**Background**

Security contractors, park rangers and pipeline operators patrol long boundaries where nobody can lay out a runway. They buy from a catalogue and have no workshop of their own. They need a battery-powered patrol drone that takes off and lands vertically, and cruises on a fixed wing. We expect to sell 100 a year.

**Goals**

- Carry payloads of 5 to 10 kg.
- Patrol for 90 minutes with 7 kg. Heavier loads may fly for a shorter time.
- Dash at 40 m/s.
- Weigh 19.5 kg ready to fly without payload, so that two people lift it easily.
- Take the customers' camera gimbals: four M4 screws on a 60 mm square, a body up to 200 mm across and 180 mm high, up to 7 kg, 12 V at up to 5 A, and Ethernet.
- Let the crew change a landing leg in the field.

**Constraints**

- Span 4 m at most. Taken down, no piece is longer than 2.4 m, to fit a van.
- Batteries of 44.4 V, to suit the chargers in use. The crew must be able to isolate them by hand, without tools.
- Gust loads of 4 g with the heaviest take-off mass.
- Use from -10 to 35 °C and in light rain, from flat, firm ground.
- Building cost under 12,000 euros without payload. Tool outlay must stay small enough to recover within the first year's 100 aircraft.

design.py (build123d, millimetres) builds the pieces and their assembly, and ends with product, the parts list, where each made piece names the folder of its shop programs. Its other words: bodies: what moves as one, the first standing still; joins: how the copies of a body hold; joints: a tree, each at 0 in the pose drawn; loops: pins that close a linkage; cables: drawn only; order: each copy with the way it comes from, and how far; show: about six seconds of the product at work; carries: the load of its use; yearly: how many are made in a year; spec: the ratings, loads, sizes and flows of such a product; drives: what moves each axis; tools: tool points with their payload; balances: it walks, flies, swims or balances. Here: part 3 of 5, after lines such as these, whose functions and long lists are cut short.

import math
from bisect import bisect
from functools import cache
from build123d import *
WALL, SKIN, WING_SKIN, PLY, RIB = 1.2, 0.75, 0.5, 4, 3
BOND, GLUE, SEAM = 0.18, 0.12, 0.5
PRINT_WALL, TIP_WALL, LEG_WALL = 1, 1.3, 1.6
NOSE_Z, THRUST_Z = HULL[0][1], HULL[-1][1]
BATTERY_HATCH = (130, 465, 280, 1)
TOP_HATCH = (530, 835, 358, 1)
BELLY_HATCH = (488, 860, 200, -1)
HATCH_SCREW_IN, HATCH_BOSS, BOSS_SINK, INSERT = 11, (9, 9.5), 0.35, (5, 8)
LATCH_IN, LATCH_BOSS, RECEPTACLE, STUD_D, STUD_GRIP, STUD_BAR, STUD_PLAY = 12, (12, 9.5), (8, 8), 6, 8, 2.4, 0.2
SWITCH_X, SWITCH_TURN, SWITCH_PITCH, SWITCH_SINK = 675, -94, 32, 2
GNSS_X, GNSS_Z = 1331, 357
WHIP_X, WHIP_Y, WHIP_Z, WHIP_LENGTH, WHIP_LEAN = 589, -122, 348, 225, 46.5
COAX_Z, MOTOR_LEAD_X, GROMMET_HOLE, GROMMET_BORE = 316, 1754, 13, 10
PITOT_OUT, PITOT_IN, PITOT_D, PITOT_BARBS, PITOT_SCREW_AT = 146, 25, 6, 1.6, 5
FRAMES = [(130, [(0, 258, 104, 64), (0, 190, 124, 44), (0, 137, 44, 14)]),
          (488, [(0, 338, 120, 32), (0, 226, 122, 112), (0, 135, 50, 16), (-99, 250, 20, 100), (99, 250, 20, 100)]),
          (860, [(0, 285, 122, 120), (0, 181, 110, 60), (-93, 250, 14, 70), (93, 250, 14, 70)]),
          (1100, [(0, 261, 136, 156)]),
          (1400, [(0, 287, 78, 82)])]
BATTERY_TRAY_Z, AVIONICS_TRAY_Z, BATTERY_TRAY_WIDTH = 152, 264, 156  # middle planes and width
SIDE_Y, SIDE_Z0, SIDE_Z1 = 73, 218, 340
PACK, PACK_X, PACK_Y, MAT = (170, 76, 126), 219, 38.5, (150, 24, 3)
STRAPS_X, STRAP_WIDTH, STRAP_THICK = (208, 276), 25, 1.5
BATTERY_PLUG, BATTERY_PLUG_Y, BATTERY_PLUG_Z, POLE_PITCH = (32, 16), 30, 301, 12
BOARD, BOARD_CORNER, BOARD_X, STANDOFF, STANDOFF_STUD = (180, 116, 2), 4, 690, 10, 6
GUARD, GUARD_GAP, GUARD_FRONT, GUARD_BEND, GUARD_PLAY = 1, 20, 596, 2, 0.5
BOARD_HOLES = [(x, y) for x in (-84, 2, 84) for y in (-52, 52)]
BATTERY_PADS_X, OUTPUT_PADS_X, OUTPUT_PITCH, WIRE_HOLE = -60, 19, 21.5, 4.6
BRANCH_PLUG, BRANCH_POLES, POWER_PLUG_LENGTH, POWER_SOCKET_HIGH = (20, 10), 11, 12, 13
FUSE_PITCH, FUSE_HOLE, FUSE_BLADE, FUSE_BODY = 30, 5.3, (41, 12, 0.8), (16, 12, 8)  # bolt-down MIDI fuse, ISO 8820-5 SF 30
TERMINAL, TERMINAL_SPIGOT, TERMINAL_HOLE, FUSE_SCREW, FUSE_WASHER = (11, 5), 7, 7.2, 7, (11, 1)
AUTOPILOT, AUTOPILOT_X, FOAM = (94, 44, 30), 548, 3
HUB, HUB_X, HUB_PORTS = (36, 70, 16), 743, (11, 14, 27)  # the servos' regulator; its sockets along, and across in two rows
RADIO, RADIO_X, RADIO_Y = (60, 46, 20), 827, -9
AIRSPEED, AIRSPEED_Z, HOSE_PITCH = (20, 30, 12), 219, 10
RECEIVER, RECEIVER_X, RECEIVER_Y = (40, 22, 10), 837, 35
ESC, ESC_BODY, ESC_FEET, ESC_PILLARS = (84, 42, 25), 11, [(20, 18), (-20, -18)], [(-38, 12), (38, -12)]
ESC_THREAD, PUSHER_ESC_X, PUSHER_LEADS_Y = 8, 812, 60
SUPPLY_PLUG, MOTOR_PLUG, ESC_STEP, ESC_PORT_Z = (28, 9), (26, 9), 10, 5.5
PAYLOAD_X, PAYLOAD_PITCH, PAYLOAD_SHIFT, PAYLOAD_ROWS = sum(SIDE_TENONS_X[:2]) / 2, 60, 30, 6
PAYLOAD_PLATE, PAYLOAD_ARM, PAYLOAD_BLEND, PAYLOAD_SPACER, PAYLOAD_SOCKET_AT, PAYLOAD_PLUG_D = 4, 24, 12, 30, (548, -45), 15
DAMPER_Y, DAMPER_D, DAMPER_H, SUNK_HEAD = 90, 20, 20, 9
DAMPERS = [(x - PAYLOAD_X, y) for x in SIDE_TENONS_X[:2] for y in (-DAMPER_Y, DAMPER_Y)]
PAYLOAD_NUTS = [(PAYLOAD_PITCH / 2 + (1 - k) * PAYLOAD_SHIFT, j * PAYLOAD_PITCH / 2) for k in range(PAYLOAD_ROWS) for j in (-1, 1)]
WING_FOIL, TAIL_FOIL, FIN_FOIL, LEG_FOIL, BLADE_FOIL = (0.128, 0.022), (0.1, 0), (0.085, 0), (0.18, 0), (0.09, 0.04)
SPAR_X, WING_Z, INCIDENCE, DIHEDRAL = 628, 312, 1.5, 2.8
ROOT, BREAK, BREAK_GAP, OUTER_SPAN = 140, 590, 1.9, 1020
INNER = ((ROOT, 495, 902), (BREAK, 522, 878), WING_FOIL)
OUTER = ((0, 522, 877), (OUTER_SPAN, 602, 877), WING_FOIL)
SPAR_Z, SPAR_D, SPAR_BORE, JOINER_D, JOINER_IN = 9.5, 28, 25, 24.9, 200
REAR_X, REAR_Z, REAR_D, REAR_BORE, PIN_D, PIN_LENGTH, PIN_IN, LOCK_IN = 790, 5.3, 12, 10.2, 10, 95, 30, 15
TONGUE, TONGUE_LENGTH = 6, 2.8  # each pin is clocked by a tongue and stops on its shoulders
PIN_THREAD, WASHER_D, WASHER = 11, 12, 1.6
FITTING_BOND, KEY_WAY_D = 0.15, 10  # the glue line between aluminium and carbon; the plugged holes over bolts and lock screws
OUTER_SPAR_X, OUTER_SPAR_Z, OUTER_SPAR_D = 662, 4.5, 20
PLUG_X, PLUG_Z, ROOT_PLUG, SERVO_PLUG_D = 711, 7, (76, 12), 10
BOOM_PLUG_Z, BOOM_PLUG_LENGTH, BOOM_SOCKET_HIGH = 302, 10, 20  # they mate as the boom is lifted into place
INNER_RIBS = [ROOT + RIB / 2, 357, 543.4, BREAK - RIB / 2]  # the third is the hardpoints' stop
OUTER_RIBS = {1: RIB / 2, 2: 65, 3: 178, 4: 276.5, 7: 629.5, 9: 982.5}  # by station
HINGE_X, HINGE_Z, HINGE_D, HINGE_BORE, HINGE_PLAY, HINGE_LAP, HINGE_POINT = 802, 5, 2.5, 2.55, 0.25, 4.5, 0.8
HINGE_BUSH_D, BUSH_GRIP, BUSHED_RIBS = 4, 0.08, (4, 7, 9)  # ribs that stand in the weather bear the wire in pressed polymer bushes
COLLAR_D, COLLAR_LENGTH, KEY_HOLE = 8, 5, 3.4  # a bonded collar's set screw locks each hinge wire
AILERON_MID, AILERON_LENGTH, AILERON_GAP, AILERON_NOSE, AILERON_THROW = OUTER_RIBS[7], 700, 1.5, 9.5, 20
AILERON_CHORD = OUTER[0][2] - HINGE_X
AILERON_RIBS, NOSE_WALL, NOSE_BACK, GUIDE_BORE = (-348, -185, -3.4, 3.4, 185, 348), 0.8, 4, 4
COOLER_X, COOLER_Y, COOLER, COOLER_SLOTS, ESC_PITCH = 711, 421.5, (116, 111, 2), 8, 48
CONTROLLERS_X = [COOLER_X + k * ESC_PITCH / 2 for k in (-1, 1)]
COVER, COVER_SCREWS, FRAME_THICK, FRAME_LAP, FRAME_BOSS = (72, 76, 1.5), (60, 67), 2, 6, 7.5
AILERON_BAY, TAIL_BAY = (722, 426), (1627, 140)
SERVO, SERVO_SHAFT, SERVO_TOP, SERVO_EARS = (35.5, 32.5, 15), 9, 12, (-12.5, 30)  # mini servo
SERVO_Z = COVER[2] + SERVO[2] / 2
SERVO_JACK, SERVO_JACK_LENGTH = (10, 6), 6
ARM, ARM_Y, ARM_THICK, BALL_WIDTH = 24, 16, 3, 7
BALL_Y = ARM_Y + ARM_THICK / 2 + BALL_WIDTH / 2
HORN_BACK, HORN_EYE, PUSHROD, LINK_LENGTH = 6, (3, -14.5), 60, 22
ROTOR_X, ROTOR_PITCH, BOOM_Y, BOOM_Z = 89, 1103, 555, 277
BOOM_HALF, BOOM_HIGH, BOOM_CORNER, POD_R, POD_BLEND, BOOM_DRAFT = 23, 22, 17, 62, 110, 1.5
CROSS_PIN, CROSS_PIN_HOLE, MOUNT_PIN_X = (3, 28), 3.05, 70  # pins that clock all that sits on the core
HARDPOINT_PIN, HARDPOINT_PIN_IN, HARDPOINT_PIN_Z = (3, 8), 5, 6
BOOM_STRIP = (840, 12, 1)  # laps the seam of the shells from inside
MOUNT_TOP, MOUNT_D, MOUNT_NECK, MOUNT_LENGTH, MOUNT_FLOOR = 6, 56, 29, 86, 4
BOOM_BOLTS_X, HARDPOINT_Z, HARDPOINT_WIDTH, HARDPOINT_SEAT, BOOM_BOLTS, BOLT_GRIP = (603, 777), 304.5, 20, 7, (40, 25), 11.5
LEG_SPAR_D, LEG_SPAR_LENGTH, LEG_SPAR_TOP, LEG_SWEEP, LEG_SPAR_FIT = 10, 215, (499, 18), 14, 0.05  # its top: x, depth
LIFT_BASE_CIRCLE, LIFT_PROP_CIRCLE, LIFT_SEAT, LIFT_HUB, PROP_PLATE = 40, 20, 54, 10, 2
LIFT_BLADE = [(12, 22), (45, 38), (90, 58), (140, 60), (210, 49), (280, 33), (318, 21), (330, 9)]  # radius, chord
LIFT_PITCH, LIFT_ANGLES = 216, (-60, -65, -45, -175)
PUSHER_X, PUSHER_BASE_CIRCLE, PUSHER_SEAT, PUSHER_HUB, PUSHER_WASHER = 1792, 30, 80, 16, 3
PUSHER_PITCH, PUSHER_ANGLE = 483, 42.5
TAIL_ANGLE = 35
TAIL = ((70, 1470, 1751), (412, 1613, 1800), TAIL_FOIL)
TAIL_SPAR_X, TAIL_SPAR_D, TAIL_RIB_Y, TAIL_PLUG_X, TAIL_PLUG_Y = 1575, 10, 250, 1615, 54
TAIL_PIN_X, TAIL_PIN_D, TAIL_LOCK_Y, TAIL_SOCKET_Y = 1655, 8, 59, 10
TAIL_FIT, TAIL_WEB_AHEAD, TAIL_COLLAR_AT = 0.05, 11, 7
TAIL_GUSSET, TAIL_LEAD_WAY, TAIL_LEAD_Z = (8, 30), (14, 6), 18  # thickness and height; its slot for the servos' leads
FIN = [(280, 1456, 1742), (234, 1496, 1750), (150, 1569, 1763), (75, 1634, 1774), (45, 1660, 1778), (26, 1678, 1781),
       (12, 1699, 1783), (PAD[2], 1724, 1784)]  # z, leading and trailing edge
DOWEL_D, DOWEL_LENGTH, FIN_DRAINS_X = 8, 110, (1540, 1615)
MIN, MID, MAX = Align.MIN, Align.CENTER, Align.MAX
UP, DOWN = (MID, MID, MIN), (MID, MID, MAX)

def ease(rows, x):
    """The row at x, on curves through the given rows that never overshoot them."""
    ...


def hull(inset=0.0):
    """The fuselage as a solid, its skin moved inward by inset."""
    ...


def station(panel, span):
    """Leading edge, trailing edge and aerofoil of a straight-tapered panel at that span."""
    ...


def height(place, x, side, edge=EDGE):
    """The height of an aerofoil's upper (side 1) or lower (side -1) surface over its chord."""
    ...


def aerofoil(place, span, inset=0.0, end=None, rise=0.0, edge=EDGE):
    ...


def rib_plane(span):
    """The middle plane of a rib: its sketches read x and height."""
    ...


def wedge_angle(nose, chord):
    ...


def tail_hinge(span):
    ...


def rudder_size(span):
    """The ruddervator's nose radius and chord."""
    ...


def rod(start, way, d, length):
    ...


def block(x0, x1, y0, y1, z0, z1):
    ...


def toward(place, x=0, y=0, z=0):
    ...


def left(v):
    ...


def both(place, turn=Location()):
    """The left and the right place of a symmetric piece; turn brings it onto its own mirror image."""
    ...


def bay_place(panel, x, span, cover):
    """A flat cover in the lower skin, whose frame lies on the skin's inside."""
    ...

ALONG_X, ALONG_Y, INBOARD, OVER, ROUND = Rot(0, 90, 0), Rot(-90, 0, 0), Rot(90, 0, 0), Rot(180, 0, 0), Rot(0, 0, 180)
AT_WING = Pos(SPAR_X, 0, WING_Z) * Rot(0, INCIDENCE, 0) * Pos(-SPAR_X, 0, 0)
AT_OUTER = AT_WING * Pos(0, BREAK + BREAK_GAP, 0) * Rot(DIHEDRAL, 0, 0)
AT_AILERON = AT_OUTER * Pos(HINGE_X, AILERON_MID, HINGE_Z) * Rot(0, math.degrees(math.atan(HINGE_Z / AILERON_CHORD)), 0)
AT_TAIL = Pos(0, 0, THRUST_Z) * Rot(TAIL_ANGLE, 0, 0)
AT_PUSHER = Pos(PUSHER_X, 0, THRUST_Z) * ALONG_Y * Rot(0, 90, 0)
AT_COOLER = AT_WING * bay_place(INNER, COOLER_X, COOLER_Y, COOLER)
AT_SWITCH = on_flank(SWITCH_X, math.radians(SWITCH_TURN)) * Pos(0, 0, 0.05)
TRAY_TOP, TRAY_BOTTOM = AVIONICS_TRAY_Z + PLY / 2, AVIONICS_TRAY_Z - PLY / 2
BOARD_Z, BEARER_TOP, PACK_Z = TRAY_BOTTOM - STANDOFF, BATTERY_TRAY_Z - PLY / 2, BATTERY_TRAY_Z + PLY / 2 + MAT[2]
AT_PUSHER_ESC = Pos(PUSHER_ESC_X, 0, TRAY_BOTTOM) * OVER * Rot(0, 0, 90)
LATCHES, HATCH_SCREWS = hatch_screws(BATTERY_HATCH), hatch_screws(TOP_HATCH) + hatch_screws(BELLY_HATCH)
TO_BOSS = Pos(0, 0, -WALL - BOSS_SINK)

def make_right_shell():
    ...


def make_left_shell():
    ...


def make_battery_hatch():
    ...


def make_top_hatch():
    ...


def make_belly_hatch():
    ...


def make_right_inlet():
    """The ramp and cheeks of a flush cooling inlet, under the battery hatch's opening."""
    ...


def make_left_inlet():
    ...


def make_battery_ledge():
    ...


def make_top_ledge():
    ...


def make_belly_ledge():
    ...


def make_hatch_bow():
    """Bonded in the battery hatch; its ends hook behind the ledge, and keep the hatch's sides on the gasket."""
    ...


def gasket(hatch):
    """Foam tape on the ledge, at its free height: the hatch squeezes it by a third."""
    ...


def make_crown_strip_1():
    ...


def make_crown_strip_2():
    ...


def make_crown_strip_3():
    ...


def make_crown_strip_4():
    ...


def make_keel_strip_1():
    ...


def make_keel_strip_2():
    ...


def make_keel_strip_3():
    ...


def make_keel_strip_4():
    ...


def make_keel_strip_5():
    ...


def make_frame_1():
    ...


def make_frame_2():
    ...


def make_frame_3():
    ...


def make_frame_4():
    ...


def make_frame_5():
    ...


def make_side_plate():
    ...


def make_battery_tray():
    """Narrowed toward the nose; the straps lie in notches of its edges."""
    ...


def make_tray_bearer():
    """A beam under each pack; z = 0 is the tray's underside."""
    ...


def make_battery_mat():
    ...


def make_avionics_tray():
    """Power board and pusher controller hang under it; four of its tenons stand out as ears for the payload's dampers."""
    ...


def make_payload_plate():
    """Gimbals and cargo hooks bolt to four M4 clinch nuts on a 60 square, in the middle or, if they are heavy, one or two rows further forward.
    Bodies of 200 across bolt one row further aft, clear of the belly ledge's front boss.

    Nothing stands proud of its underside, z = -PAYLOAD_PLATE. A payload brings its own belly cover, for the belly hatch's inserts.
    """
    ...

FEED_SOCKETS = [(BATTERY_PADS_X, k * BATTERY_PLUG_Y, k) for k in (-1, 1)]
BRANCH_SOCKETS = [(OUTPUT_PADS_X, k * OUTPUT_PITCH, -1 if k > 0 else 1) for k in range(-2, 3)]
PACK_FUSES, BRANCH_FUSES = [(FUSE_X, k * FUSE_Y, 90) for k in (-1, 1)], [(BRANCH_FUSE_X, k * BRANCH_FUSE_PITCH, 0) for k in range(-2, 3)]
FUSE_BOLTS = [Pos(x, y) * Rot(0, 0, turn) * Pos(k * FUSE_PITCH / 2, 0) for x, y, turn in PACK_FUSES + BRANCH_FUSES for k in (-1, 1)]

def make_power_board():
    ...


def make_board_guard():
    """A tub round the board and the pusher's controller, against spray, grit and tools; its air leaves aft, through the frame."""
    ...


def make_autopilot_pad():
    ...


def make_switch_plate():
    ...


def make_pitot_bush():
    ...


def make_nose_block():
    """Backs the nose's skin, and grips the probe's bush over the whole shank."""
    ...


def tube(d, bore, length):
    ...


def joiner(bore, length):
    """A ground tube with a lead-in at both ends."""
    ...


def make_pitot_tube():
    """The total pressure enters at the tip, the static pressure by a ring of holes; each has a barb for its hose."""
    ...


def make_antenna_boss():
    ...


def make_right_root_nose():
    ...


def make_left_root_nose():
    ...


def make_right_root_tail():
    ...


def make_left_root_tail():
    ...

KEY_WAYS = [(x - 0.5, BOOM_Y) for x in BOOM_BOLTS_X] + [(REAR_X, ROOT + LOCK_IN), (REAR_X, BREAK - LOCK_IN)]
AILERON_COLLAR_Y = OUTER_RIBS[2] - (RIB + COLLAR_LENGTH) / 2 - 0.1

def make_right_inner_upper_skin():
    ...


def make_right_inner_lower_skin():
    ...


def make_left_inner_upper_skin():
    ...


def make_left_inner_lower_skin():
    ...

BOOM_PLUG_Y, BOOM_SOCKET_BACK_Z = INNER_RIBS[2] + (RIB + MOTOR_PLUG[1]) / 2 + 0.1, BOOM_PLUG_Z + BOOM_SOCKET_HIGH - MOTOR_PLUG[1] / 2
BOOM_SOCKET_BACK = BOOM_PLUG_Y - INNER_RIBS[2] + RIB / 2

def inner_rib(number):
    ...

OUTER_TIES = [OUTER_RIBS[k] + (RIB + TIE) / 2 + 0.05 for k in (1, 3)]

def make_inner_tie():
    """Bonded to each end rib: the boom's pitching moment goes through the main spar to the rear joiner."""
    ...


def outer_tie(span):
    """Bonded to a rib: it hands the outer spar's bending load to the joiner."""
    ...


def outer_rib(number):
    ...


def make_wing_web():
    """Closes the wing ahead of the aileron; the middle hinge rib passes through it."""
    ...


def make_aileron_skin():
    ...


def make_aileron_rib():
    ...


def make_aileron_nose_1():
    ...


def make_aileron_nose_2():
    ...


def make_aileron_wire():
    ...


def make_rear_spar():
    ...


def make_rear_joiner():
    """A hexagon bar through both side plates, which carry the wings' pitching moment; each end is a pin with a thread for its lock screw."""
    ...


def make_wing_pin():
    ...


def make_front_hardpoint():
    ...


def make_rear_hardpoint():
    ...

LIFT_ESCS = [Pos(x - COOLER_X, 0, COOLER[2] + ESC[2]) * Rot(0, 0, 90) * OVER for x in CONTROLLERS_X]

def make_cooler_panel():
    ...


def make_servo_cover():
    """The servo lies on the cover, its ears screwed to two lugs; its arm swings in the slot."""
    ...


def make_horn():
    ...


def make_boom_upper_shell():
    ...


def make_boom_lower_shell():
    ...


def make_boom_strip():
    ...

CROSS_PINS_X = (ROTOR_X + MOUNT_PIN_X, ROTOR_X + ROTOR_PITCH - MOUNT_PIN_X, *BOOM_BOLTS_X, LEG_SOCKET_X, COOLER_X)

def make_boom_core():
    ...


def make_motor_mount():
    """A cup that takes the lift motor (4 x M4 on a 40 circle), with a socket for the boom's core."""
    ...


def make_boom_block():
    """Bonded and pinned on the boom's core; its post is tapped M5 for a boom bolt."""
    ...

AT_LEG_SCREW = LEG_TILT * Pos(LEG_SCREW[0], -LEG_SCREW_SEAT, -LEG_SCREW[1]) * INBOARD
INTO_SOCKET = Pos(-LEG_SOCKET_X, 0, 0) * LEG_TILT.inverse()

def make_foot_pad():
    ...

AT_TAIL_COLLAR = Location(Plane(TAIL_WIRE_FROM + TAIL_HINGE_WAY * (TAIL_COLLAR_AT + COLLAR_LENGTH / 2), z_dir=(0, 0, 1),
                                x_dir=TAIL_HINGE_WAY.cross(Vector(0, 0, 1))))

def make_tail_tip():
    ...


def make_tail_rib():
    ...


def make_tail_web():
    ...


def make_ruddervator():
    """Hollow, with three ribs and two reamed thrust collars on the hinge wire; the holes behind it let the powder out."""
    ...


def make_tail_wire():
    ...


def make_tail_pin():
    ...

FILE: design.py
def make_tail_joiner():
    """A spine in the tail cone: sockets for both tail halves and the fin, a gusset between the spars, bridges for the servo sockets."""
    room, plug_end, reach = hull(WALL + GLUE), TAIL_PLUG_Y - SERVO_PLUG_LENGTH, TAIL_GUSSET[1] / math.tan(math.radians(TAIL_ANGLE))
    ways = [toward(AT_TAIL, y=1), left(toward(AT_TAIL, y=1))]
    sockets = [(x, way, d) for x, d in ((TAIL_SPAR_X, TAIL_SPAR_D), (TAIL_PIN_X, TAIL_PIN_D)) for way in ways]
    sockets += [(x, Vector(0, 0, -1), DOWEL_D) for x in (TAIL_SPAR_X, TAIL_PIN_X)]
    with BuildPart() as joiner:
        add(rod((TAIL_SPAR_X - 9, 0, THRUST_Z), (1, 0, 0), 17, TAIL_PIN_X - TAIL_SPAR_X + 18))
        add([rod(Vector(x, 0, THRUST_Z) + way * 4, way, d + 4.5, 60) for x, way, d in sockets])
        add([place * block(TAIL_SPAR_X, TAIL_PIN_X, 0, 30, -1.5, 1.5) for place in both(AT_TAIL * Pos(0, plug_end), OVER)])
        add([rod(Vector(TAIL_PLUG_X, 0, THRUST_Z) + way * (plug_end - 1), way, SERVO_PLUG_D + 4.5, 30) for way in ways])
        with BuildSketch(Plane((TAIL_SPAR_X, 0, THRUST_Z), (0, 1, 0), (1, 0, 0))):
            Polygon((0, 0), (reach, TAIL_GUSSET[1]), (-reach, TAIL_GUSSET[1]), align=None)
            with Locations((0, TAIL_LEAD_Z)):
                SlotOverall(*TAIL_LEAD_WAY, mode=Mode.SUBTRACT)
        extrude(amount=TAIL_GUSSET[0] / 2, both=True)
        add(room, mode=Mode.INTERSECT)
        add([rod(Vector(x, 0, THRUST_Z) + way * TAIL_SOCKET_Y, way, d + (TAIL_FIT if d == TAIL_SPAR_D else 0.2), 60)
             for x, way, d in sockets], mode=Mode.SUBTRACT)
        slot = block(-TONGUE / 2 - 0.05, TONGUE / 2 + 0.05, -1, TONGUE_LENGTH + 0.2, -TAIL_PIN_D / 2 - 0.1, TAIL_PIN_D / 2 + 0.1)
        add([place * slot for place in both(AT_TAIL * Pos(TAIL_PIN_X, TAIL_SOCKET_Y) * OVER, OVER)], mode=Mode.SUBTRACT)
        add([rod(Vector(TAIL_PLUG_X, 0, THRUST_Z) + way * (plug_end - 2), way, SERVO_PLUG_D + 0.2, 30) for way in ways], mode=Mode.SUBTRACT)
        add(rod((TAIL_SPAR_X - 9, 0, THRUST_Z), (1, 0, 0), 11, 200), mode=Mode.SUBTRACT)
    return joiner.part


def make_fin():
    """The third leg: a hollow blade with a saddle for the tail cone, and a web round each dowel."""
    rows = [(-z, lead, trail) for z, lead, trail in FIN]

    def body(wall, last):
        sections = []
        for k in range(13):
            share = math.sin(math.pi / 2 * k / 13) / math.sin(math.pi * 6 / 13)
            depth, lead, trail = ease(rows, rows[0][0] - wall + (last - rows[0][0]) * share)
            chord = trail - lead
            place = (lead, trail, (max(FIN_FOIL[0], 10 / chord), 0))
            sections.append(aerofoil(place, depth, wall, lead + 0.86 * chord if wall else None))
        return ALONG_Y * Solid.make_loft(sections)

    outside, room, grown, saddle = body(0, rows[-1][0]), body(LEG_WALL, -22), hull(-GLUE), hull(-GLUE - 3)
    bottom = THRUST_Z - TAIL_SOCKET_Y - DOWEL_LENGTH
    with BuildPart() as fin:
        add(outside)
        with BuildPart(mode=Mode.SUBTRACT):
            add(room)
            add(saddle, mode=Mode.SUBTRACT)
            add([rod((x, 0, 230), (0, 0, 1), 8, 60) for x in FIN_DRAINS_X])
            add([block(x - 6, x + 6, -20, 20, bottom - 2, 300) for x in (TAIL_SPAR_X, TAIL_PIN_X)], mode=Mode.SUBTRACT)
        add(grown, mode=Mode.SUBTRACT)
        add([rod((x, 0, bottom), (0, 0, 1), DOWEL_D + 0.2, 120) for x in (TAIL_SPAR_X, TAIL_PIN_X)], mode=Mode.SUBTRACT)
    return fin.part


def make_fin_dowel():
    return tube(DOWEL_D, DOWEL_D - 2, DOWEL_LENGTH)


# Bought parts

def screw(d, length, head, high, button=False):
    with BuildPart() as piece:
        Cylinder(d / 2, length, align=DOWN)
        if button:
            Cone(head / 2, head / 3.5, high, align=UP)
        else:
            Cylinder(head / 2, high, align=UP)
        with BuildSketch(Plane.XY.offset(high)):
            RegularPolygon(d * (0.3 if button else 0.4), 6, major_radius=False)
        extrude(amount=-0.55 * high, mode=Mode.SUBTRACT)
    return piece.part


def cap_screw(d, length):
    return screw(d, length, {3: 5.5, 4: 7, 5: 8.5}[d], d)


def button_screw(d, length):
    return screw(d, length, 1.9 * d, 0.55 * d, button=True)


def sunk_screw(d, length, head):
    with BuildPart() as piece:
        Cylinder(d / 2, length, align=DOWN)
        Cone(d / 2, head / 2, (head - d) / 2, align=DOWN)
        with BuildSketch():
            RegularPolygon(0.3 * d, 6, major_radius=False)
        extrude(amount=-0.4 * d, mode=Mode.SUBTRACT)
    return piece.part


def nut(d, flats, high, collar=0):
    with BuildPart() as piece:
        with BuildSketch():
            RegularPolygon(flats / 2, 6, major_radius=False)
        extrude(amount=high)
        if collar:
            Cylinder(0.47 * flats, collar, align=UP)
        Hole(d / 2)
    return piece.part


def make_lift_stator():
    with BuildPart() as stator:
        Cylinder(28, 7, align=UP)
        Cylinder(15, 31, align=UP)
        with BuildSketch(Plane.XY.offset(12)):
            Circle(40)
            with PolarLocations(35, 24):
                Rectangle(14, 2.5, mode=Mode.SUBTRACT)
        extrude(amount=15)
        Hole(10)
        with Locations((0, 0, 0), (0, 0, 25)):
            Cylinder(12, 6, align=UP, mode=Mode.SUBTRACT)
        with PolarLocations(LIFT_BASE_CIRCLE / 2, 4, 45):
            Cylinder(2, 7, align=UP, mode=Mode.SUBTRACT)
    return stator.part


def make_lift_rotor():
    with BuildPart() as rotor:
        with BuildSketch(Plane.XZ):
            Polygon((0, 0.5), (5.98, 0.5), (5.98, 31.3), (14, 31.3), (14, 34), (43, 34), (43, 9), (46, 9), (46, 36), (42, 39.5), (16, 39.5),
                    (16, LIFT_SEAT), (4, LIFT_SEAT), (4, LIFT_SEAT + 5.9), (0, LIFT_SEAT + 5.9), align=None)
        revolve(axis=Axis.Z)
        with Locations((0, 0, 12)), PolarLocations(42, 28):
            Box(2.6, 7, 15, align=UP)
        with Locations((0, 0, 33)), PolarLocations(29, 6):
            Cylinder(9.5, 7, align=UP, mode=Mode.SUBTRACT)
        with Locations((0, 0, LIFT_SEAT)), PolarLocations(LIFT_PROP_CIRCLE / 2, 4):
            Hole(1.5, 10)
    return rotor.part


def propeller(blade, pitch, hub, hand, bolts):
    """Two twisted blades; hand 1 thrusts toward +z when it turns counter-clockwise about z."""
    sections = []
    for k in range(12):
        r, chord = ease(blade, blade[0][0] + (blade[-1][0] - blade[0][0]) * math.sin(math.pi / 2 * k / 11))
        twist = min(math.degrees(math.atan(pitch / (2 * math.pi * r))), hub * (1 + r / 50))
        place = (-0.4 * chord, 0.6 * chord, (max(BLADE_FOIL[0], 0.24 - r / 500), BLADE_FOIL[1]))
        sections.append(Rot(0, twist, 0) * aerofoil(place, r, edge=0.25))
    vane = Solid.make_loft(sections)
    vane = vane if hand > 0 else vane.mirror(Plane.YZ)
    with BuildPart() as prop:
        Cylinder(19, hub, align=UP)
        with Locations((0, 0, hub / 2)), PolarLocations(0, 2):
            add(vane)
        Hole(4.05)
        if bolts:
            with PolarLocations(LIFT_PROP_CIRCLE / 2, bolts):
                Hole(1.6)
    return prop.part


def make_propeller_plate():
    with BuildPart() as plate:
        with BuildSketch():
            Circle(16)
            Circle(4.1, mode=Mode.SUBTRACT)
            with PolarLocations(LIFT_PROP_CIRCLE / 2, 4):
                Circle(1.7, mode=Mode.SUBTRACT)
        extrude(amount=PROP_PLATE)
    return plate.part


def make_pusher_stator():
    with BuildPart() as stator:
        Cylinder(31.5, 11, align=UP)
        Cylinder(11, 62, align=UP)
        with BuildSketch(Plane.XY.offset(18)):
            Circle(26.5)
            with PolarLocations(23, 12):
                Rectangle(12, 3, mode=Mode.SUBTRACT)
        extrude(amount=40)
        Hole(5.03)
        with PolarLocations(PUSHER_BASE_CIRCLE / 2, 4):
            Cylinder(2, 9, align=UP, mode=Mode.SUBTRACT)
    return stator.part


def make_pusher_rotor():
    with BuildPart() as rotor:
        with BuildSketch(Plane.XZ):
            Polygon((0, 1), (5, 1), (5, 62.3), (10, 62.3), (10, 65), (27, 65), (27, 12), (31.5, 12), (31.5, 66), (26, 73), (16, 74),
                    (16, PUSHER_SEAT), (4, PUSHER_SEAT), (4, PUSHER_SEAT + 33), (0, PUSHER_SEAT + 33), align=None)
        revolve(axis=Axis.Z)
        with Locations((0, 0, 64)), PolarLocations(21.5, 6):
            Cylinder(4, 12, align=UP, mode=Mode.SUBTRACT)
    return rotor.part


SERVO_PORT = Location(Plane((0, SERVO_TOP - SERVO[1], SERVO_Z), (1, 0, 0), (0, -1, 0)))


def make_servo_case():
    mouth = SERVO_PORT * tongue(*SERVO_JACK, 0, 7)
    with BuildPart() as case:
        with Locations((-SERVO_SHAFT, SERVO_TOP, SERVO_Z)):
            Box(*SERVO, align=(MIN, MAX, MID))
        fillet(case.edges().filter_by(Axis.Y), 1.5)
        add(block(SERVO_EARS[0] - 3.2, SERVO_EARS[1] + 3.2, SERVO_TOP - 10, SERVO_TOP - 8, SERVO_Z - 6, SERVO_Z + 6))
        add([rod((x, -5, SERVO_Z), (0, 1, 0), 3.2, 12) for x in SERVO_EARS], mode=Mode.SUBTRACT)
        add([rod((0, SERVO_TOP, SERVO_Z), (0, -1, 0), 6.06, 8), mouth], mode=Mode.SUBTRACT)
    return case.part


def make_servo_output():
    with BuildPart() as output:
        add(rod((0, ARM_Y, SERVO_Z), (0, -1, 0), 6, ARM_Y - SERVO_TOP + 7.9))
        add(rod((0, ARM_Y, SERVO_Z), (0, -1, 0), 3, 7), mode=Mode.SUBTRACT)
    return output.part


def make_servo_arm():
    with BuildPart() as arm:
        with BuildSketch(rib_plane(ARM_Y)):
            with Locations((0, SERVO_Z)):
                Circle(5.5)
            with Locations((0, SERVO_Z - ARM / 2)):
                SlotCenterToCenter(ARM, 7, rotation=90)
            with Locations((0, SERVO_Z - ARM)):
                Circle(1.5, mode=Mode.SUBTRACT)
        extrude(amount=ARM_THICK / 2, both=True)
        add(rod((0, ARM_Y, SERVO_Z), (0, -1, 0), 10, 3.5))
        add([rod((0, ARM_Y, SERVO_Z), (0, -1, 0), 6, 5), rod((0, ARM_Y, SERVO_Z), (0, 1, 0), 3.2, 5)], mode=Mode.SUBTRACT)
    return arm.part


def make_link_ball():
    with BuildPart() as ball:
        Sphere(3.25)
        Cylinder(2.3, BALL_WIDTH)
        Hole(1.55)
    return ball.part


def make_link_socket():
    with BuildPart() as socket:
        with BuildSketch():
            Circle(4.75)
            Rectangle(8, 4, align=(MIN, MID))
        extrude(amount=1.5, both=True)
        add(rod((7, 0, 0), (1, 0, 0), 5.5, LINK_LENGTH - 7))
        Sphere(3.28, mode=Mode.SUBTRACT)
        add(rod((8, 0, 0), (1, 0, 0), 3, 15), mode=Mode.SUBTRACT)
    return socket.part


def make_pushrod():
    with BuildPart() as stud:
        Cylinder(1.5, PUSHROD, align=DOWN)
    return stud.part


def unit(size, sockets=()):
    """A cased unit that stands on z = 0, with the mouths of its sockets as (x, y, z, length, width, height)."""
    with BuildPart() as case:
        Box(*size, align=UP)
        fillet(case.edges().filter_by(Axis.Z), 2.5)
        for *place, length, width, high in sockets:
            with Locations(tuple(place)):
                Box(length, width, high, mode=Mode.SUBTRACT)
    return case.part


ESC_PORTS = [Location(Plane((k * (ESC[0] / 2 - ESC_STEP), 0, ESC_PORT_Z), (0, 1, 0), (k, 0, 0))) for k in (-1, 1)]


def make_speed_controller():
    """A keyed socket at each end: supply and signal in, three phases out. Over them, in one shroud, a radial blower feeds the fins."""
    (length, width, high), floor = ESC, ESC_BODY + 2
    mouths = [port * tongue(*size, 0, 7) for port, size in zip(ESC_PORTS, (SUPPLY_PLUG, MOTOR_PLUG))]
    with BuildPart() as controller:
        Box(length - 2 * ESC_STEP, width, ESC_BODY, align=UP)
        with BuildSketch(Plane.XY.offset(ESC_BODY)):
            RectangleRounded(length, width, 2.5)
        extrude(amount=high - ESC_BODY)
        add(mouths, mode=Mode.SUBTRACT)
        with Locations((-length / 4, 0, high)):
            Box(length / 2 - 3, width - 2, 4, align=DOWN, mode=Mode.SUBTRACT)
            Cylinder(15, high - floor, align=DOWN, mode=Mode.SUBTRACT)
        with Locations((length / 4, 0, high)), GridLocations(0, 3, 1, 13):
            Box(length / 2 - 3, 2, high - floor, align=DOWN, mode=Mode.SUBTRACT)
        add(block(-9, 3, 1.5 - width / 2, width / 2 - 1.5, floor, high - 5), mode=Mode.SUBTRACT)
        with Locations((-length / 4, 0, floor)):
            Cylinder(8, 6, align=UP)
            with PolarLocations(10, 12):
                Box(5, 1, 6, align=UP)
        with Locations(*[(*at, high) for at in ESC_PILLARS]):
            Cylinder(3.5, high - ESC_BODY, align=DOWN)
            Cylinder(1.5, ESC_THREAD, align=DOWN, mode=Mode.SUBTRACT)
        with Locations(*ESC_FEET):
            Cylinder(1.5, ESC_THREAD, align=UP, mode=Mode.SUBTRACT)
    return controller.part


def make_autopilot():
    length, width, high = AUTOPILOT
    ports = [(x * length / 2, y, 9, 4, 9, 5) for x in (-1, 1) for y in (-14, 0, 14)]
    ports += [(x, y, 16, 9, 5, 4) for x in (-38, -16, 38) for y in (-15, 15)]
    carrier = unit((length, width, 16), ports)
    with BuildPart() as autopilot:
        add(carrier)
        with Locations((10, 0, 16)):
            Box(38, 38, high - 16, align=UP)
        chamfer(autopilot.edges().group_by(Axis.Z)[-1], 3)
    return autopilot.part


def make_strap():
    """Round both packs and their tray; z = 0 is the tray's underside."""
    width, high = 2 * PACK_Y + PACK[1], PACK_Z + PACK[2] - BEARER_TOP
    with BuildPart() as strap:
        with BuildSketch(Plane.YZ), Locations((0, high / 2)):
            RectangleRounded(width + 2 * STRAP_THICK, high + 2 * STRAP_THICK, STRAP_THICK)
            Rectangle(width, high, mode=Mode.SUBTRACT)
        extrude(amount=STRAP_WIDTH / 2, both=True)
    return strap.part


def make_pack():
    with BuildPart() as pack:
        Box(*PACK, align=UP)
        fillet(pack.edges(), 5)
    return pack.part


def tongue(width, high, play, length):
    """The keyed part of a plug that enters its socket, from z = 0 downward; round if high is None."""
    less = 3 + play
    with BuildPart() as key:
        with BuildSketch():
            Rectangle(width - less, high - less) if high else Circle((width - less) / 2)
            with Locations(((width - less) / 2, 0)):
                Rectangle(2, 2 + play, mode=Mode.SUBTRACT)
        extrude(amount=-length)
    return key.part


def connector(width, high, length, is_plug, play=0.15):
    """A keyed plug (z above 0) or its socket (z below 0); round if high is None."""
    key = tongue(width, high, play, 6) if is_plug else tongue(width, high, 0, 7)
    with BuildPart() as half:
        with BuildSketch():
            Rectangle(width, high) if high else Circle(width / 2)
        extrude(amount=length if is_plug else -length)
        add(key, mode=Mode.ADD if is_plug else Mode.SUBTRACT)
    return half.part


def board_socket(size, poles):
    """Its two pins are soldered into the power board."""
    body = connector(*size, POWER_SOCKET_HIGH, False)
    with BuildPart() as socket:
        add(body)
        with Locations((0, 0, -POWER_SOCKET_HIGH)), GridLocations(poles, 0, 2, 1):
            Cylinder(WIRE_HOLE / 2 - 0.1, BOARD[2] + 1, align=DOWN)
    return socket.part


def make_boom_socket():
    """An angle socket: its leads leave by the back, toward y."""
    body = connector(*MOTOR_PLUG, BOOM_SOCKET_HIGH, False)
    with BuildPart() as socket:
        add(body)
        with Locations((0, 0, -BOOM_SOCKET_HIGH)):
            Box(MOTOR_PLUG[0], BOOM_SOCKET_BACK, MOTOR_PLUG[1], align=(MID, MIN, MIN))
    return socket.part


def make_fuse_terminal():
    """Soldered into the board; the fuse is clamped on its brass, so no laminate lies under the screw."""
    with BuildPart() as terminal:
        Cylinder(TERMINAL[0] / 2, TERMINAL[1], align=UP)
        Cylinder(TERMINAL_SPIGOT / 2, BOARD[2], align=DOWN)
        Hole(2.5)
    return terminal.part


def make_fuse():
    """z = 0 is the underside of its blade."""
    with BuildPart() as fuse:
        with BuildSketch():
            RectangleRounded(*FUSE_BLADE[:2], 3)
            with GridLocations(FUSE_PITCH, 0, 2, 1):
                Circle(FUSE_HOLE / 2, mode=Mode.SUBTRACT)
        extrude(amount=FUSE_BLADE[2])
        with Locations((0, 0, FUSE_BLADE[2] / 2)):
            Box(*FUSE_BODY)
    return fuse.part


def make_fuse_screw():
    """With its captive conical washer, pressed flat."""
    bolt = Pos(0, 0, FUSE_WASHER[1]) * button_screw(5, FUSE_SCREW + FUSE_WASHER[1])
    with BuildPart() as piece:
        add(bolt)
        Cylinder(FUSE_WASHER[0] / 2, FUSE_WASHER[1], align=UP)
    return piece.part


def make_servo_hub():
    along, inner, outer = HUB_PORTS
    places = [(x, y) for x in (-along, along) for y in (-outer, -inner, outer)]
    return unit(HUB, [(x, y, HUB[2], 5, 9, 4) for x, y in places])


def stud_standoff(d, flats, length):
    """Tapped at z = 0, with a stud at its other end."""
    body = nut(d, flats, length)
    with BuildPart() as standoff:
        add(body)
        with Locations((0, 0, length / 2)):
            Cylinder(d / 2, length / 2 + STANDOFF_STUD, align=UP)
    return standoff.part


def make_wire_collar():
    """Its bore lies along y, its thread along z."""
    with BuildPart() as collar:
        with BuildSketch(Plane.XZ):
            Circle(COLLAR_D / 2)
            Circle(HINGE_BORE / 2, mode=Mode.SUBTRACT)
        extrude(amount=COLLAR_LENGTH / 2, both=True)
        Cylinder(1.5, COLLAR_D, align=UP, mode=Mode.SUBTRACT)
    return collar.part


def make_set_screw():
    with BuildPart() as piece:
        Cylinder(1.5, 3, align=DOWN)
        chamfer(piece.edges().sort_by(Axis.Z)[0], 0.36)
        with BuildSketch():
            RegularPolygon(0.75, 6, major_radius=False)
        extrude(amount=-1.2, mode=Mode.SUBTRACT)
    return piece.part


def dowel(d, length):
    with BuildPart() as pin:
        Cylinder(d / 2, length, align=UP)
        chamfer(pin.edges().filter_by(GeomType.CIRCLE), 0.3)
    return pin.part


def make_insert():
    with BuildPart() as insert:
        Cylinder(INSERT[0] / 2, INSERT[1], align=DOWN)
        Hole(2)
    return insert.part


def make_hatch_stud():
    """Locked: its wing and its bar lie along x. Its retaining ring under the hatch is left off."""
    neck = STUD_GRIP - 2
    with BuildPart() as stud:
        with Locations((0, 0, -STUD_GRIP)):
            Cylinder(STUD_D / 2, 2, align=DOWN)
            Box(STUD_D, STUD_BAR, 2, align=DOWN, mode=Mode.INTERSECT)
        Cylinder(STUD_BAR / 2 - 0.05, STUD_GRIP, align=DOWN)
        Cylinder(STUD_D / 2, neck, align=DOWN)
        Cone(6.5, 5.5, 2, align=UP)
        with BuildSketch(Plane.XZ), Locations((0, 5.5)):
            RectangleRounded(20, 8, 3.5)
        extrude(amount=1.5, both=True)
    return stud.part


def make_stud_receptacle():
    """The stud's bar passes the slot of its spring leaf, and rides up under it."""
    leaf = STUD_GRIP - WALL - BOSS_SINK
    with BuildPart() as receptacle:
        Cylinder(RECEPTACLE[0] / 2, RECEPTACLE[1], align=DOWN)
        Hole((STUD_D + STUD_PLAY) / 2)
        with BuildSketch(Plane.XY.offset(-leaf)):
            Circle(RECEPTACLE[0] / 2)
            Rectangle(STUD_BAR + STUD_PLAY, STUD_D + STUD_PLAY, mode=Mode.SUBTRACT)
        extrude(amount=1.5)
    return receptacle.part


def make_blanking_plug():
    """z = 0 is the outside of the skin."""
    hole = KEY_WAY_D / 2
    with BuildPart() as plug:
        with BuildSketch(Plane.XZ):
            Polygon((0, 0.9), (hole, 0.8), (hole + 1.5, 0.3), (hole + 1.5, 0), (hole, 0), (hole, -0.7), (hole + 0.5, -0.7), (hole - 0.3, -1.6),
                    (0, -1.6), align=None)
        revolve(axis=Axis.Z)
    return plug.part


def make_clinch_nut():
    with BuildPart() as piece:
        Cylinder(3.95, 2, align=UP)
        Cylinder(2.7, 0.9, align=DOWN)
        Hole(2)
    return piece.part


def make_switch():
    with BuildPart() as switch:
        Box(SWITCH_PITCH + 8, 12, 5, align=DOWN)
        Box(20, 12, 14, align=DOWN)
        Cylinder(5, 8, align=UP)
        with GridLocations(SWITCH_PITCH, 0, 2, 1):
            Hole(1.25)
    return switch.part


def make_gnss_antenna():
    with BuildPart() as antenna:
        Cone(18, 17, 80, align=UP)
        fillet(antenna.edges().sort_by(Axis.Z)[-1], 5)
        Cylinder(4, 10, align=DOWN)
    return antenna.part


def make_whip_antenna():
    with BuildPart() as whip:
        Cylinder(3, 14, align=DOWN)
        Cylinder(6, 8, align=UP)
        with Locations((0, 0, 9)):
            Sphere(7)
        with Locations(Pos(0, 0, 9) * Rot(0, -WHIP_LEAN, 0)):
            Cylinder(6.5, 105, align=UP)
            Cone(5, 3.5, WHIP_LENGTH, align=UP)
    return whip.part


def make_grommet():
    """z = 0 is the outside of the wall."""
    with BuildPart() as grommet:
        with Locations((0, 0, -1.5)):
            Cylinder(GROMMET_HOLE / 2 + 1.5, 4.8, align=UP)
        with BuildSketch():
            Circle(GROMMET_HOLE)
            Circle(GROMMET_HOLE / 2, mode=Mode.SUBTRACT)
        extrude(amount=1.8, mode=Mode.SUBTRACT)
        Hole(GROMMET_BORE / 2)
    return grommet.part


def make_damper():
    with BuildPart() as damper:
        Cylinder(DAMPER_D / 2, DAMPER_H, align=DOWN)
        with Locations((0, 0, 0), (0, 0, 8 - DAMPER_H)):
            Cylinder(2, 8, align=DOWN, mode=Mode.SUBTRACT)
    return damper.part


# Where the drives and linkages stand

ROTORS = [Pos(ROTOR_X + x, y, BOOM_Z) for x in (0, ROTOR_PITCH) for y in (-BOOM_Y, BOOM_Y)]
MOUNTS = [place * Rot(0, 0, 0 if k < 2 else 180) for k, place in enumerate(ROTORS)]
STATORS = [place * Pos(0, 0, MOUNT_TOP) for place in ROTORS]
PROPS = [place * Pos(0, 0, LIFT_SEAT) * Rot(0, 0, 90 - angle) for place, angle in zip(STATORS, LIFT_ANGLES)]
PUSHER_PROP = AT_PUSHER * Pos(0, 0, PUSHER_SEAT) * Rot(0, 0, PUSHER_ANGLE)
AILERON_BAY_AT, TAIL_BAY_AT = AT_OUTER * bay_place(OUTER, *AILERON_BAY, COVER), AT_TAIL * bay_place(TAIL, *TAIL_BAY, COVER)
BAYS = both(AILERON_BAY_AT, ROUND) + both(TAIL_BAY_AT, ROUND)
COOLERS = both(AT_COOLER, ROUND)
ESCS = [cooler * esc for cooler in COOLERS for esc in LIFT_ESCS] + [AT_PUSHER_ESC]
CONTROLLER_SCREWS = [esc * Pos(x, y, ESC[2] + COOLER[2]) for esc in ESCS[:4] for x, y in ESC_PILLARS]
CONTROLLER_SCREWS += [AT_PUSHER_ESC * Pos(x, y, -PLY) * OVER for x, y in ESC_FEET]


def horn_place(hinge, nose, chord):
    return hinge * Rot(0, -math.degrees(wedge_angle(nose, chord)), 0) * Pos(HORN_BACK, 0, -nose - 0.15)


TAIL_HORN_Y = TAIL_BAY[1] + ARM_Y
RIGHT_HORNS = [horn_place(AT_AILERON * Pos(0, AILERON_BAY[1] + ARM_Y - AILERON_MID, 0), AILERON_NOSE, AILERON_CHORD),
               horn_place(AT_TAIL * Pos(tail_hinge(TAIL_HORN_Y), TAIL_HORN_Y, 0), *rudder_size(TAIL_HORN_Y))]
HORNS = [place for horn in RIGHT_HORNS for place in both(horn)]
ARM_BALLS = [bay * Pos(0, BALL_Y, SERVO_Z - ARM) * ALONG_Y for bay in BAYS]
HORN_BALLS = [place for horn in RIGHT_HORNS for place in both(horn * Pos(HORN_EYE[0], BALL_Y - ARM_Y, HORN_EYE[1]) * ALONG_Y)]


def link_place(ball, other):
    way = (other.position - ball.position).normalized()
    return Location(Plane(ball.position, way, way.cross(toward(ball, z=1)).cross(way)))


ARM_LINKS = [link_place(a, b) for a, b in zip(ARM_BALLS, HORN_BALLS)]
HORN_LINKS = [link_place(b, a) for a, b in zip(ARM_BALLS, HORN_BALLS)]
PUSHRODS = [link * Pos(((b.position - link.position).length + PUSHROD) / 2, 0, 0) * ALONG_X for link, b in zip(ARM_LINKS, HORN_BALLS)]
PACKS = [Pos(PACK_X, y, PACK_Z) for y in (-PACK_Y, PACK_Y)]
# Plus lies at the key on both sides, and both keys point outboard
BATTERY_PLUGS = [Location(Plane((FRAMES[1][0] - 6, k * BATTERY_PLUG_Y, BATTERY_PLUG_Z), (0, k, 0), (-1, 0, 0))) for k in (-1, 1)]
ROOT_PLUGS = both(AT_WING * Pos(PLUG_X, ROOT - SEAM / 2, PLUG_Z) * ALONG_Y, ROUND)
SERVO_PLUGS = both(AT_WING * Pos(PLUG_X, BREAK + SEAM, PLUG_Z) * ALONG_Y) + both(AT_TAIL * Pos(TAIL_PLUG_X, TAIL_PLUG_Y, 0) * ALONG_Y)
BATTERY_PLUG_LENGTH, ROOT_PLUG_LENGTH, SERVO_PLUG_LENGTH = 20, 16, 20
AT_AUTOPILOT = Pos(AUTOPILOT_X, 0, TRAY_TOP + FOAM)
AT_AIRSPEED = Pos(FRAMES[0][0] - PLY / 2, 0, AIRSPEED_Z) * Rot(0, -90, 0)
PAYLOAD_Z = TRAY_BOTTOM - DAMPER_H - PAYLOAD_SPACER
PAYLOAD_SOCKET = Pos(*PAYLOAD_SOCKET_AT, TRAY_TOP - SERVO_PLUG_LENGTH) * OVER
AT_BOARD, GUARD_Z = Pos(BOARD_X, 0, BOARD_Z) * OVER, BOARD_Z - BOARD[2] - GUARD_GAP
FEED_PLUGS, BRANCH_PLUGS = ([Pos(BOARD_X + x, y, BOARD_Z + POWER_SOCKET_HIGH) * Rot(0, 0, 90 * plus) for x, y, plus in sockets]
                            for sockets in (FEED_SOCKETS, BRANCH_SOCKETS))
TERMINALS, AT_FUSES = [AT_BOARD * bolt * Pos(0, 0, BOARD[2]) for bolt in FUSE_BOLTS], AT_BOARD * Pos(0, 0, BOARD[2] + TERMINAL[1])
BOOM_PLUGS = [both(Pos(x, BOOM_PLUG_Y, BOOM_PLUG_Z) * OVER, ROUND)[side] for side in (0, 1) for x in CONTROLLERS_X]
AT_LEG = Pos(0, BOOM_Y, BOOM_Z)
LEG_SOCKETS, LEG_SCREWS = both(AT_LEG * INTO_SOCKET.inverse()), both(AT_LEG * AT_LEG_SCREW)
HINGE_BUSHES = [both(AT_OUTER * Pos(HINGE_X, OUTER_RIBS[k] - RIB / 2, HINGE_Z) * ALONG_Y)[side] for side in (0, 1) for k in BUSHED_RIBS]
COLLARS = both(AT_OUTER * Pos(HINGE_X, AILERON_COLLAR_Y, HINGE_Z)) + both(AT_TAIL * AT_TAIL_COLLAR)
AT_BUSH = Pos(-0.08, 0, NOSE_Z) * Rot(0, -90, 0)
CROSS_PINS = [Pos(x, side * BOOM_Y - CROSS_PIN[1] / 2, BOOM_Z) * ALONG_Y for side in (-1, 1) for x in CROSS_PINS_X]
HARDPOINT_PINS = [both(Pos(x, BOOM_Y - HARDPOINT_WIDTH / 2 + HARDPOINT_PIN_IN, HARDPOINT_Z + HARDPOINT_PIN_Z) * INBOARD)[side]
                  for side in (0, 1) for x in BOOM_BOLTS_X]
BOOM_STRIP_Y = BOOM_HALF - WALL - 0.3 - BOOM_STRIP[2] / 2
BOOM_STRIPS = [Pos(ROTOR_X + ROTOR_PITCH / 2, side * BOOM_Y + k * BOOM_STRIP_Y, BOOM_Z) for side in (-1, 1) for k in (-1, 1)]
WING_PINS = both(AT_WING * Pos(REAR_X, BREAK - PIN_IN, REAR_Z) * ALONG_Y)
# Behind its rib, which leans by the dihedral, a screw and washer keep each pin from pulling out
PIN_WASHERS = [pin * Pos(0, 0, PIN_LENGTH + RIB + 0.55) for pin in WING_PINS]
WING_LOCKS = [place for y in (ROOT + LOCK_IN, BREAK - LOCK_IN) for place in both(AT_WING * Pos(REAR_X, y, REAR_Z + REAR_D / 2))]


def on_wing(x, y):
    """A place on the inner wing's upper skin: z points out of it."""
    def point(x, y):
        return Vector(x, y, height(station(INNER, y), x, 1))

    along, across = point(x + 1, y) - point(x - 1, y), point(x, y + 1) - point(x, y - 1)
    return AT_WING * Location(Plane(point(x, y), along, along.cross(across)))


BLANKING_PLUGS = [both(on_wing(*way))[side] for side in (0, 1) for way in KEY_WAYS]


def grid(place, pitches):
    return [place * Pos(i * pitches[0] / 2, j * pitches[1] / 2) for i in (-1, 1) for j in (-1, 1)]


def ring(place, d, start=0):
    return [place * Rot(0, 0, start + 90 * k) * Pos(d / 2, 0) for k in range(4)]


if __name__ == "__main__":
    side_plate, damper, insert, clinch_nut = make_side_plate(), make_damper(), make_insert(), make_clinch_nut()
    foot_pad, fin_dowel = make_foot_pad(), make_fin_dowel()
    inner_ribs, outer_ribs = [inner_rib(k) for k in range(len(INNER_RIBS))], {k: outer_rib(k) for k in OUTER_RIBS}
    wing_web, rear_spar, wing_pin = make_wing_web(), make_rear_spar(), make_wing_pin()
    front_hardpoint, rear_hardpoint = make_front_hardpoint(), make_rear_hardpoint()
    aileron_skin, aileron_rib, aileron_wire = make_aileron_skin(), make_aileron_rib(), make_aileron_wire()
    cooler_panel, servo_cover, horn = make_cooler_panel(), make_servo_cover(), make_horn()

    boom_upper, boom_lower = make_boom_upper_shell(), make_boom_lower_shell()
    motor_mount, boom_block = make_motor_mount(), make_boom_block()
    tail_tip, tail_rib, tail_web = make_tail_tip(), make_tail_rib(), make_tail_web()
    ruddervator, tail_wire, tail_pin = make_ruddervator(), make_tail_wire(), make_tail_pin()
    inner_spar, outer_spar = tube(SPAR_D, SPAR_BORE, BREAK - ROOT), tube(OUTER_SPAR_D, OUTER_SPAR_D - 2, OUTER_RIBS[9] + RIB)
    outer_joiner = joiner(SPAR_BORE - 3, JOINER_IN + OUTER_RIBS[3] + 7)
    tail_spar = tube(TAIL_SPAR_D, TAIL_SPAR_D - 2, TAIL_RIB_Y + 1 - TAIL_SOCKET_Y)
    boom_core, boom_strip, leg_spar = make_boom_core(), make_boom_strip(), tube(LEG_SPAR_D, 0, LEG_SPAR_LENGTH)
    cross_pin, hardpoint_pin, set_screw, wire_collar = dowel(*CROSS_PIN), dowel(*HARDPOINT_PIN), make_set_screw(), make_wire_collar()
    aileron_noses, hinge_bush = (make_aileron_nose_1(), make_aileron_nose_2()), tube(HINGE_BUSH_D + BUSH_GRIP, HINGE_BORE, RIB)
    nose_middles = [(a + b) / 2 for a, b in zip(AILERON_RIBS[:2], AILERON_RIBS[1:3])]
    feed_socket, branch_socket = board_socket(BATTERY_PLUG, POLE_PITCH), board_socket(BRANCH_PLUG, BRANCH_POLES)
    feed_plug, branch_plug = (connector(*size, POWER_PLUG_LENGTH, True, -0.04) for size in (BATTERY_PLUG, BRANCH_PLUG))
    fuse, fuse_terminal, fuse_screw = make_fuse(), make_fuse_terminal(), make_fuse_screw()
    boom_socket, boom_plug = make_boom_socket(), connector(*MOTOR_PLUG, BOOM_PLUG_LENGTH, True)
    servo_jack, guard_standoff = connector(*SERVO_JACK, SERVO_JACK_LENGTH, True, -0.04), stud_standoff(3, 5.5, GUARD_GAP)
    payload_spacer, plate_screw = stud_standoff(4, 7, PAYLOAD_SPACER), sunk_screw(4, 12, SUNK_HEAD)
    hatch_stud, stud_receptacle, blanking_plug = make_hatch_stud(), make_stud_receptacle(), make_blanking_plug()
    m4_washer = tube(WASHER_D, 4.3, WASHER)
    lift_stator, lift_rotor, lift_bearing, prop_plate = make_lift_stator(), make_lift_rotor(), tube(24, 12.02, 6), make_propeller_plate()
    clockwise_prop, counter_prop = (propeller(LIFT_BLADE, LIFT_PITCH, LIFT_HUB, hand, 4) for hand in (-1, 1))
    controller, pack, strap, standoff = make_speed_controller(), make_pack(), make_strap(), nut(3, 5.5, STANDOFF)
    supply_plug, motor_plug = (connector(*size, ESC_STEP, True, -0.04) for size in (SUPPLY_PLUG, MOTOR_PLUG))
    bearer, mat, leg_screw = make_tray_bearer(), make_battery_mat(), button_screw(4, 10)
    inner_tie, outer_ties = make_inner_tie(), [outer_tie(span) for span in OUTER_TIES]
    servo_case, servo_output, servo_arm = make_servo_case(), make_servo_output(), make_servo_arm()
    link_ball, link_socket, pushrod, lock_nut = make_link_ball(), make_link_socket(), make_pushrod(), nut(3, 5.5, 2.4)
    battery_plug, battery_socket = (connector(*BATTERY_PLUG, BATTERY_PLUG_LENGTH, k, -0.04) for k in (True, False))
    root_plug, root_socket = (connector(*ROOT_PLUG, ROOT_PLUG_LENGTH, k) for k in (True, False))
    servo_plug, servo_socket = (connector(SERVO_PLUG_D, None, SERVO_PLUG_LENGTH, k) for k in (True, False))
    m3x6, m3x8, m4x8, m25x8 = button_screw(3, 6), button_screw(3, 8), button_screw(4, 8), button_screw(2.5, 8)
    m3x10, m3x16, m3x20, m4x10 = cap_screw(3, 10), cap_screw(3, 16), cap_screw(3, 20), cap_screw(4, 10)
    front_bolt, rear_bolt = (cap_screw(5, length) for length in BOOM_BOLTS)
    m3_nut, tapping_screw = nut(3, 5.5, 2.4, 4), screw(2.9, 9.5, 5.5, 2.4, button=True)
    outers, tails = both(AT_OUTER), both(AT_TAIL)
    assembly = Compound(children=[
        Location() * make_left_shell(),  # Left shell-1
        Location() * make_right_shell(),  # Right shell-1
        Location() * make_battery_hatch(),  # Battery hatch-1
        Location() * make_top_hatch(),  # Top hatch-1
        Location() * make_belly_hatch(),  # Belly hatch-1
        Location() * make_left_inlet(),  # Left inlet-1
        Location() * make_right_inlet(),  # Right inlet-1
        Location() * make_battery_ledge(),  # Battery ledge-1
        Location() * make_top_ledge(),  # Top ledge-1
        Location() * make_belly_ledge(),  # Belly ledge-1
        Location() * gasket(BATTERY_HATCH),  # Battery gasket-1
        Location() * gasket(TOP_HATCH),  # Top gasket-1
        Location() * gasket(BELLY_HATCH),  # Belly gasket-1
        *[place * TO_BOSS * insert for place in HATCH_SCREWS],  # Hatch insert
        *[place * m4x8 for place in HATCH_SCREWS],  # Hatch screw
        Location() * make_hatch_bow(),  # Hatch bow-1
        *[place * TO_BOSS * stud_receptacle for place in LATCHES],  # Stud receptacle
        *[place * hatch_stud for place in LATCHES],  # Hatch stud
        Location() * make_crown_strip_1(),  # Crown strip 1-1
        Location() * make_crown_strip_2(),  # Crown strip 2-1
        Location() * make_crown_strip_3(),  # Crown strip 3-1
        Location() * make_crown_strip_4(),  # Crown strip 4-1
        Location() * make_keel_strip_1(),  # Keel strip 1-1
        Location() * make_keel_strip_2(),  # Keel strip 2-1
        Location() * make_keel_strip_3(),  # Keel strip 3-1
        Location() * make_keel_strip_4(),  # Keel strip 4-1
        Location() * make_keel_strip_5(),  # Keel strip 5-1
        Location() * make_frame_1(),  # Frame 1-1
        Location() * make_frame_2(),  # Frame 2-1
        Location() * make_frame_3(),  # Frame 3-1
        Location() * make_frame_4(),  # Frame 4-1
        Location() * make_frame_5(),  # Frame 5-1
        *[Pos(0, y, 0) * side_plate for y in (-SIDE_Y, SIDE_Y)],  # Side plate
        Pos(0, 0, BATTERY_TRAY_Z) * make_battery_tray(),  # Battery tray-1
        Pos(0, 0, AVIONICS_TRAY_Z) * make_avionics_tray(),  # Avionics tray-1
        *[Pos(0, y, BEARER_TOP) * bearer for y in (-PACK_Y, PACK_Y)],  # Tray bearer
        *[place * Pos(0, 0, -MAT[2]) * mat for place in PACKS],  # Battery mat
        *[Pos(PAYLOAD_X + x, y, TRAY_BOTTOM) * damper for x, y in DAMPERS],  # Damper
        *[Pos(PAYLOAD_X + x, y, TRAY_TOP) * m4x8 for x, y in DAMPERS],  # Damper screw
        *[Pos(PAYLOAD_X + x, y, PAYLOAD_Z) * payload_spacer for x, y in DAMPERS],  # Payload spacer
        Pos(PAYLOAD_X, 0, PAYLOAD_Z) * make_payload_plate(),  # Payload plate-1
        *[Pos(PAYLOAD_X + x, y, PAYLOAD_Z - PAYLOAD_PLATE) * OVER * plate_screw for x, y in DAMPERS],  # Plate screw
        *[Pos(PAYLOAD_X + x, y, PAYLOAD_Z) * clinch_nut for x, y in PAYLOAD_NUTS],  # Payload nut
        PAYLOAD_SOCKET * connector(PAYLOAD_PLUG_D, None, SERVO_PLUG_LENGTH, False),  # Payload socket-1
        AT_BOARD * make_power_board(),  # Power board-1
        *[place * fuse_terminal for place in TERMINALS],  # Fuse terminal
        *[AT_FUSES * Pos(x, y) * Rot(0, 0, turn) * fuse for x, y, turn in PACK_FUSES],  # Pack fuse
        *[AT_FUSES * Pos(x, y) * Rot(0, 0, turn) * fuse for x, y, turn in BRANCH_FUSES],  # Branch fuse
        *[AT_FUSES * bolt * Pos(0, 0, FUSE_BLADE[2]) * fuse_screw for bolt in FUSE_BOLTS],  # Fuse screw
        *[Pos(BOARD_X + x, y, BOARD_Z) * standoff for x, y in BOARD_HOLES],  # Standoff
        *[Pos(BOARD_X + x, y, TRAY_TOP) * m3x8 for x, y in BOARD_HOLES],  # Standoff screw
        *[Pos(BOARD_X + x, y, GUARD_Z) * guard_standoff for x, y in BOARD_HOLES],  # Guard standoff
        Pos(0, 0, GUARD_Z - GUARD) * make_board_guard(),  # Board guard-1
        *[Pos(BOARD_X + x, y, GUARD_Z - GUARD) * OVER * m3x6 for x, y in BOARD_HOLES],  # Board screw
        *[place * feed_socket for place in FEED_PLUGS],  # Feed socket
        *[place * feed_plug for place in FEED_PLUGS],  # Feed plug
        *[place * branch_socket for place in BRANCH_PLUGS],  # Board socket
        *[place * branch_plug for place in BRANCH_PLUGS],  # Board plug
        Pos(HUB_X, 0, TRAY_TOP) * make_servo_hub(),  # Servo regulator-1
        Pos(AUTOPILOT_X, 0, TRAY_TOP) * make_autopilot_pad(),  # Autopilot pad-1
        AT_AUTOPILOT * make_autopilot(),  # Autopilot-1
        Pos(RADIO_X, RADIO_Y, TRAY_TOP) * unit(RADIO, [(-RADIO[0] / 2, y, 10, 4, 9, 5) for y in (-14, 0, 14)]),  # Radio-1
        AT_AIRSPEED * unit(AIRSPEED, [(-AIRSPEED[0] / 2, 0, 8, 4, 9, 5)]),  # Airspeed sensor-1
        Pos(RECEIVER_X, RECEIVER_Y, TRAY_TOP) * unit(RECEIVER, [(-RECEIVER[0] / 2, 0, 5, 4, 9, 5)]),  # Receiver-1
        *[place * pack for place in PACKS],  # Battery pack
        *[Pos(x, 0, BEARER_TOP) * strap for x in STRAPS_X],  # Battery strap
        *[place * battery_socket for place in BATTERY_PLUGS],  # Battery socket
        *[place * battery_plug for place in BATTERY_PLUGS],  # Battery plug
        AT_SWITCH * Pos(0, 0, -SWITCH_SINK) * make_switch(),  # Arming switch-1
        AT_SWITCH * make_switch_plate(),  # Switch plate-1
        *[AT_SWITCH * Pos(k * SWITCH_PITCH / 2, 0, 2) * m25x8 for k in (-1, 1)],  # Switch screw
        Location() * make_nose_block(),  # Nose block-1
        AT_BUSH * make_pitot_bush(),  # Pitot bush-1
        AT_BUSH * Pos(PITOT_D / 2 + 3, 0, PITOT_SCREW_AT) * ALONG_X * set_screw,  # Pitot screw-1
        Pos(-PITOT_OUT, 0, NOSE_Z) * ALONG_X * make_pitot_tube(),  # Pitot tube-1
        Location() * make_antenna_boss(),  # Antenna boss-1
        Pos(GNSS_X, 0, GNSS_Z) * make_gnss_antenna(),  # GNSS antenna-1
        Pos(GNSS_X, 0, GNSS_Z - 3) * OVER * nut(8, 13, 4),  # GNSS nut-1
        Pos(WHIP_X, WHIP_Y, WHIP_Z) * make_whip_antenna(),  # Whip antenna-1
        Pos(WHIP_X, WHIP_Y, WHIP_Z - 8) * OVER * nut(6, 10, 3),  # Whip nut-1
        AT_WING * make_left_root_nose(),  # Left root nose-1
        AT_WING * make_right_root_nose(),  # Right root nose-1
        AT_WING * make_left_root_tail(),  # Left root tail-1
        AT_WING * make_right_root_tail(),  # Right root tail-1
        AT_WING * Pos(SPAR_X, -ROOT - JOINER_IN, SPAR_Z) * ALONG_Y * joiner(SPAR_BORE - 6, 2 * (ROOT + JOINER_IN)),  # Centre joiner-1
        AT_WING * Pos(REAR_X, 0, REAR_Z) * ALONG_Y * make_rear_joiner(),  # Rear joiner-1
        *[place * root_socket for place in ROOT_PLUGS],  # Root socket
        *[place * root_plug for place in ROOT_PLUGS],  # Root plug
        *[place * wing_pin for place in WING_PINS],  # Wing pin
        *[place * m4_washer for place in PIN_WASHERS],  # Pin washer
        *[place * Pos(0, 0, WASHER) * m4x10 for place in PIN_WASHERS],  # Pin screw
        *[place * m4x10 for place in WING_LOCKS],  # Wing lock screw
        *[place * blanking_plug for place in BLANKING_PLUGS],  # Blanking plug
        AT_WING * make_left_inner_upper_skin(),  # Left inner upper skin-1
        AT_WING * make_left_inner_lower_skin(),  # Left inner lower skin-1
        AT_WING * make_right_inner_upper_skin(),  # Right inner upper skin-1
        AT_WING * make_right_inner_lower_skin(),  # Right inner lower skin-1
        *[place * inner_ribs[0] for place in both(AT_WING * Pos(0, INNER_RIBS[0]))],  # Inner rib 1
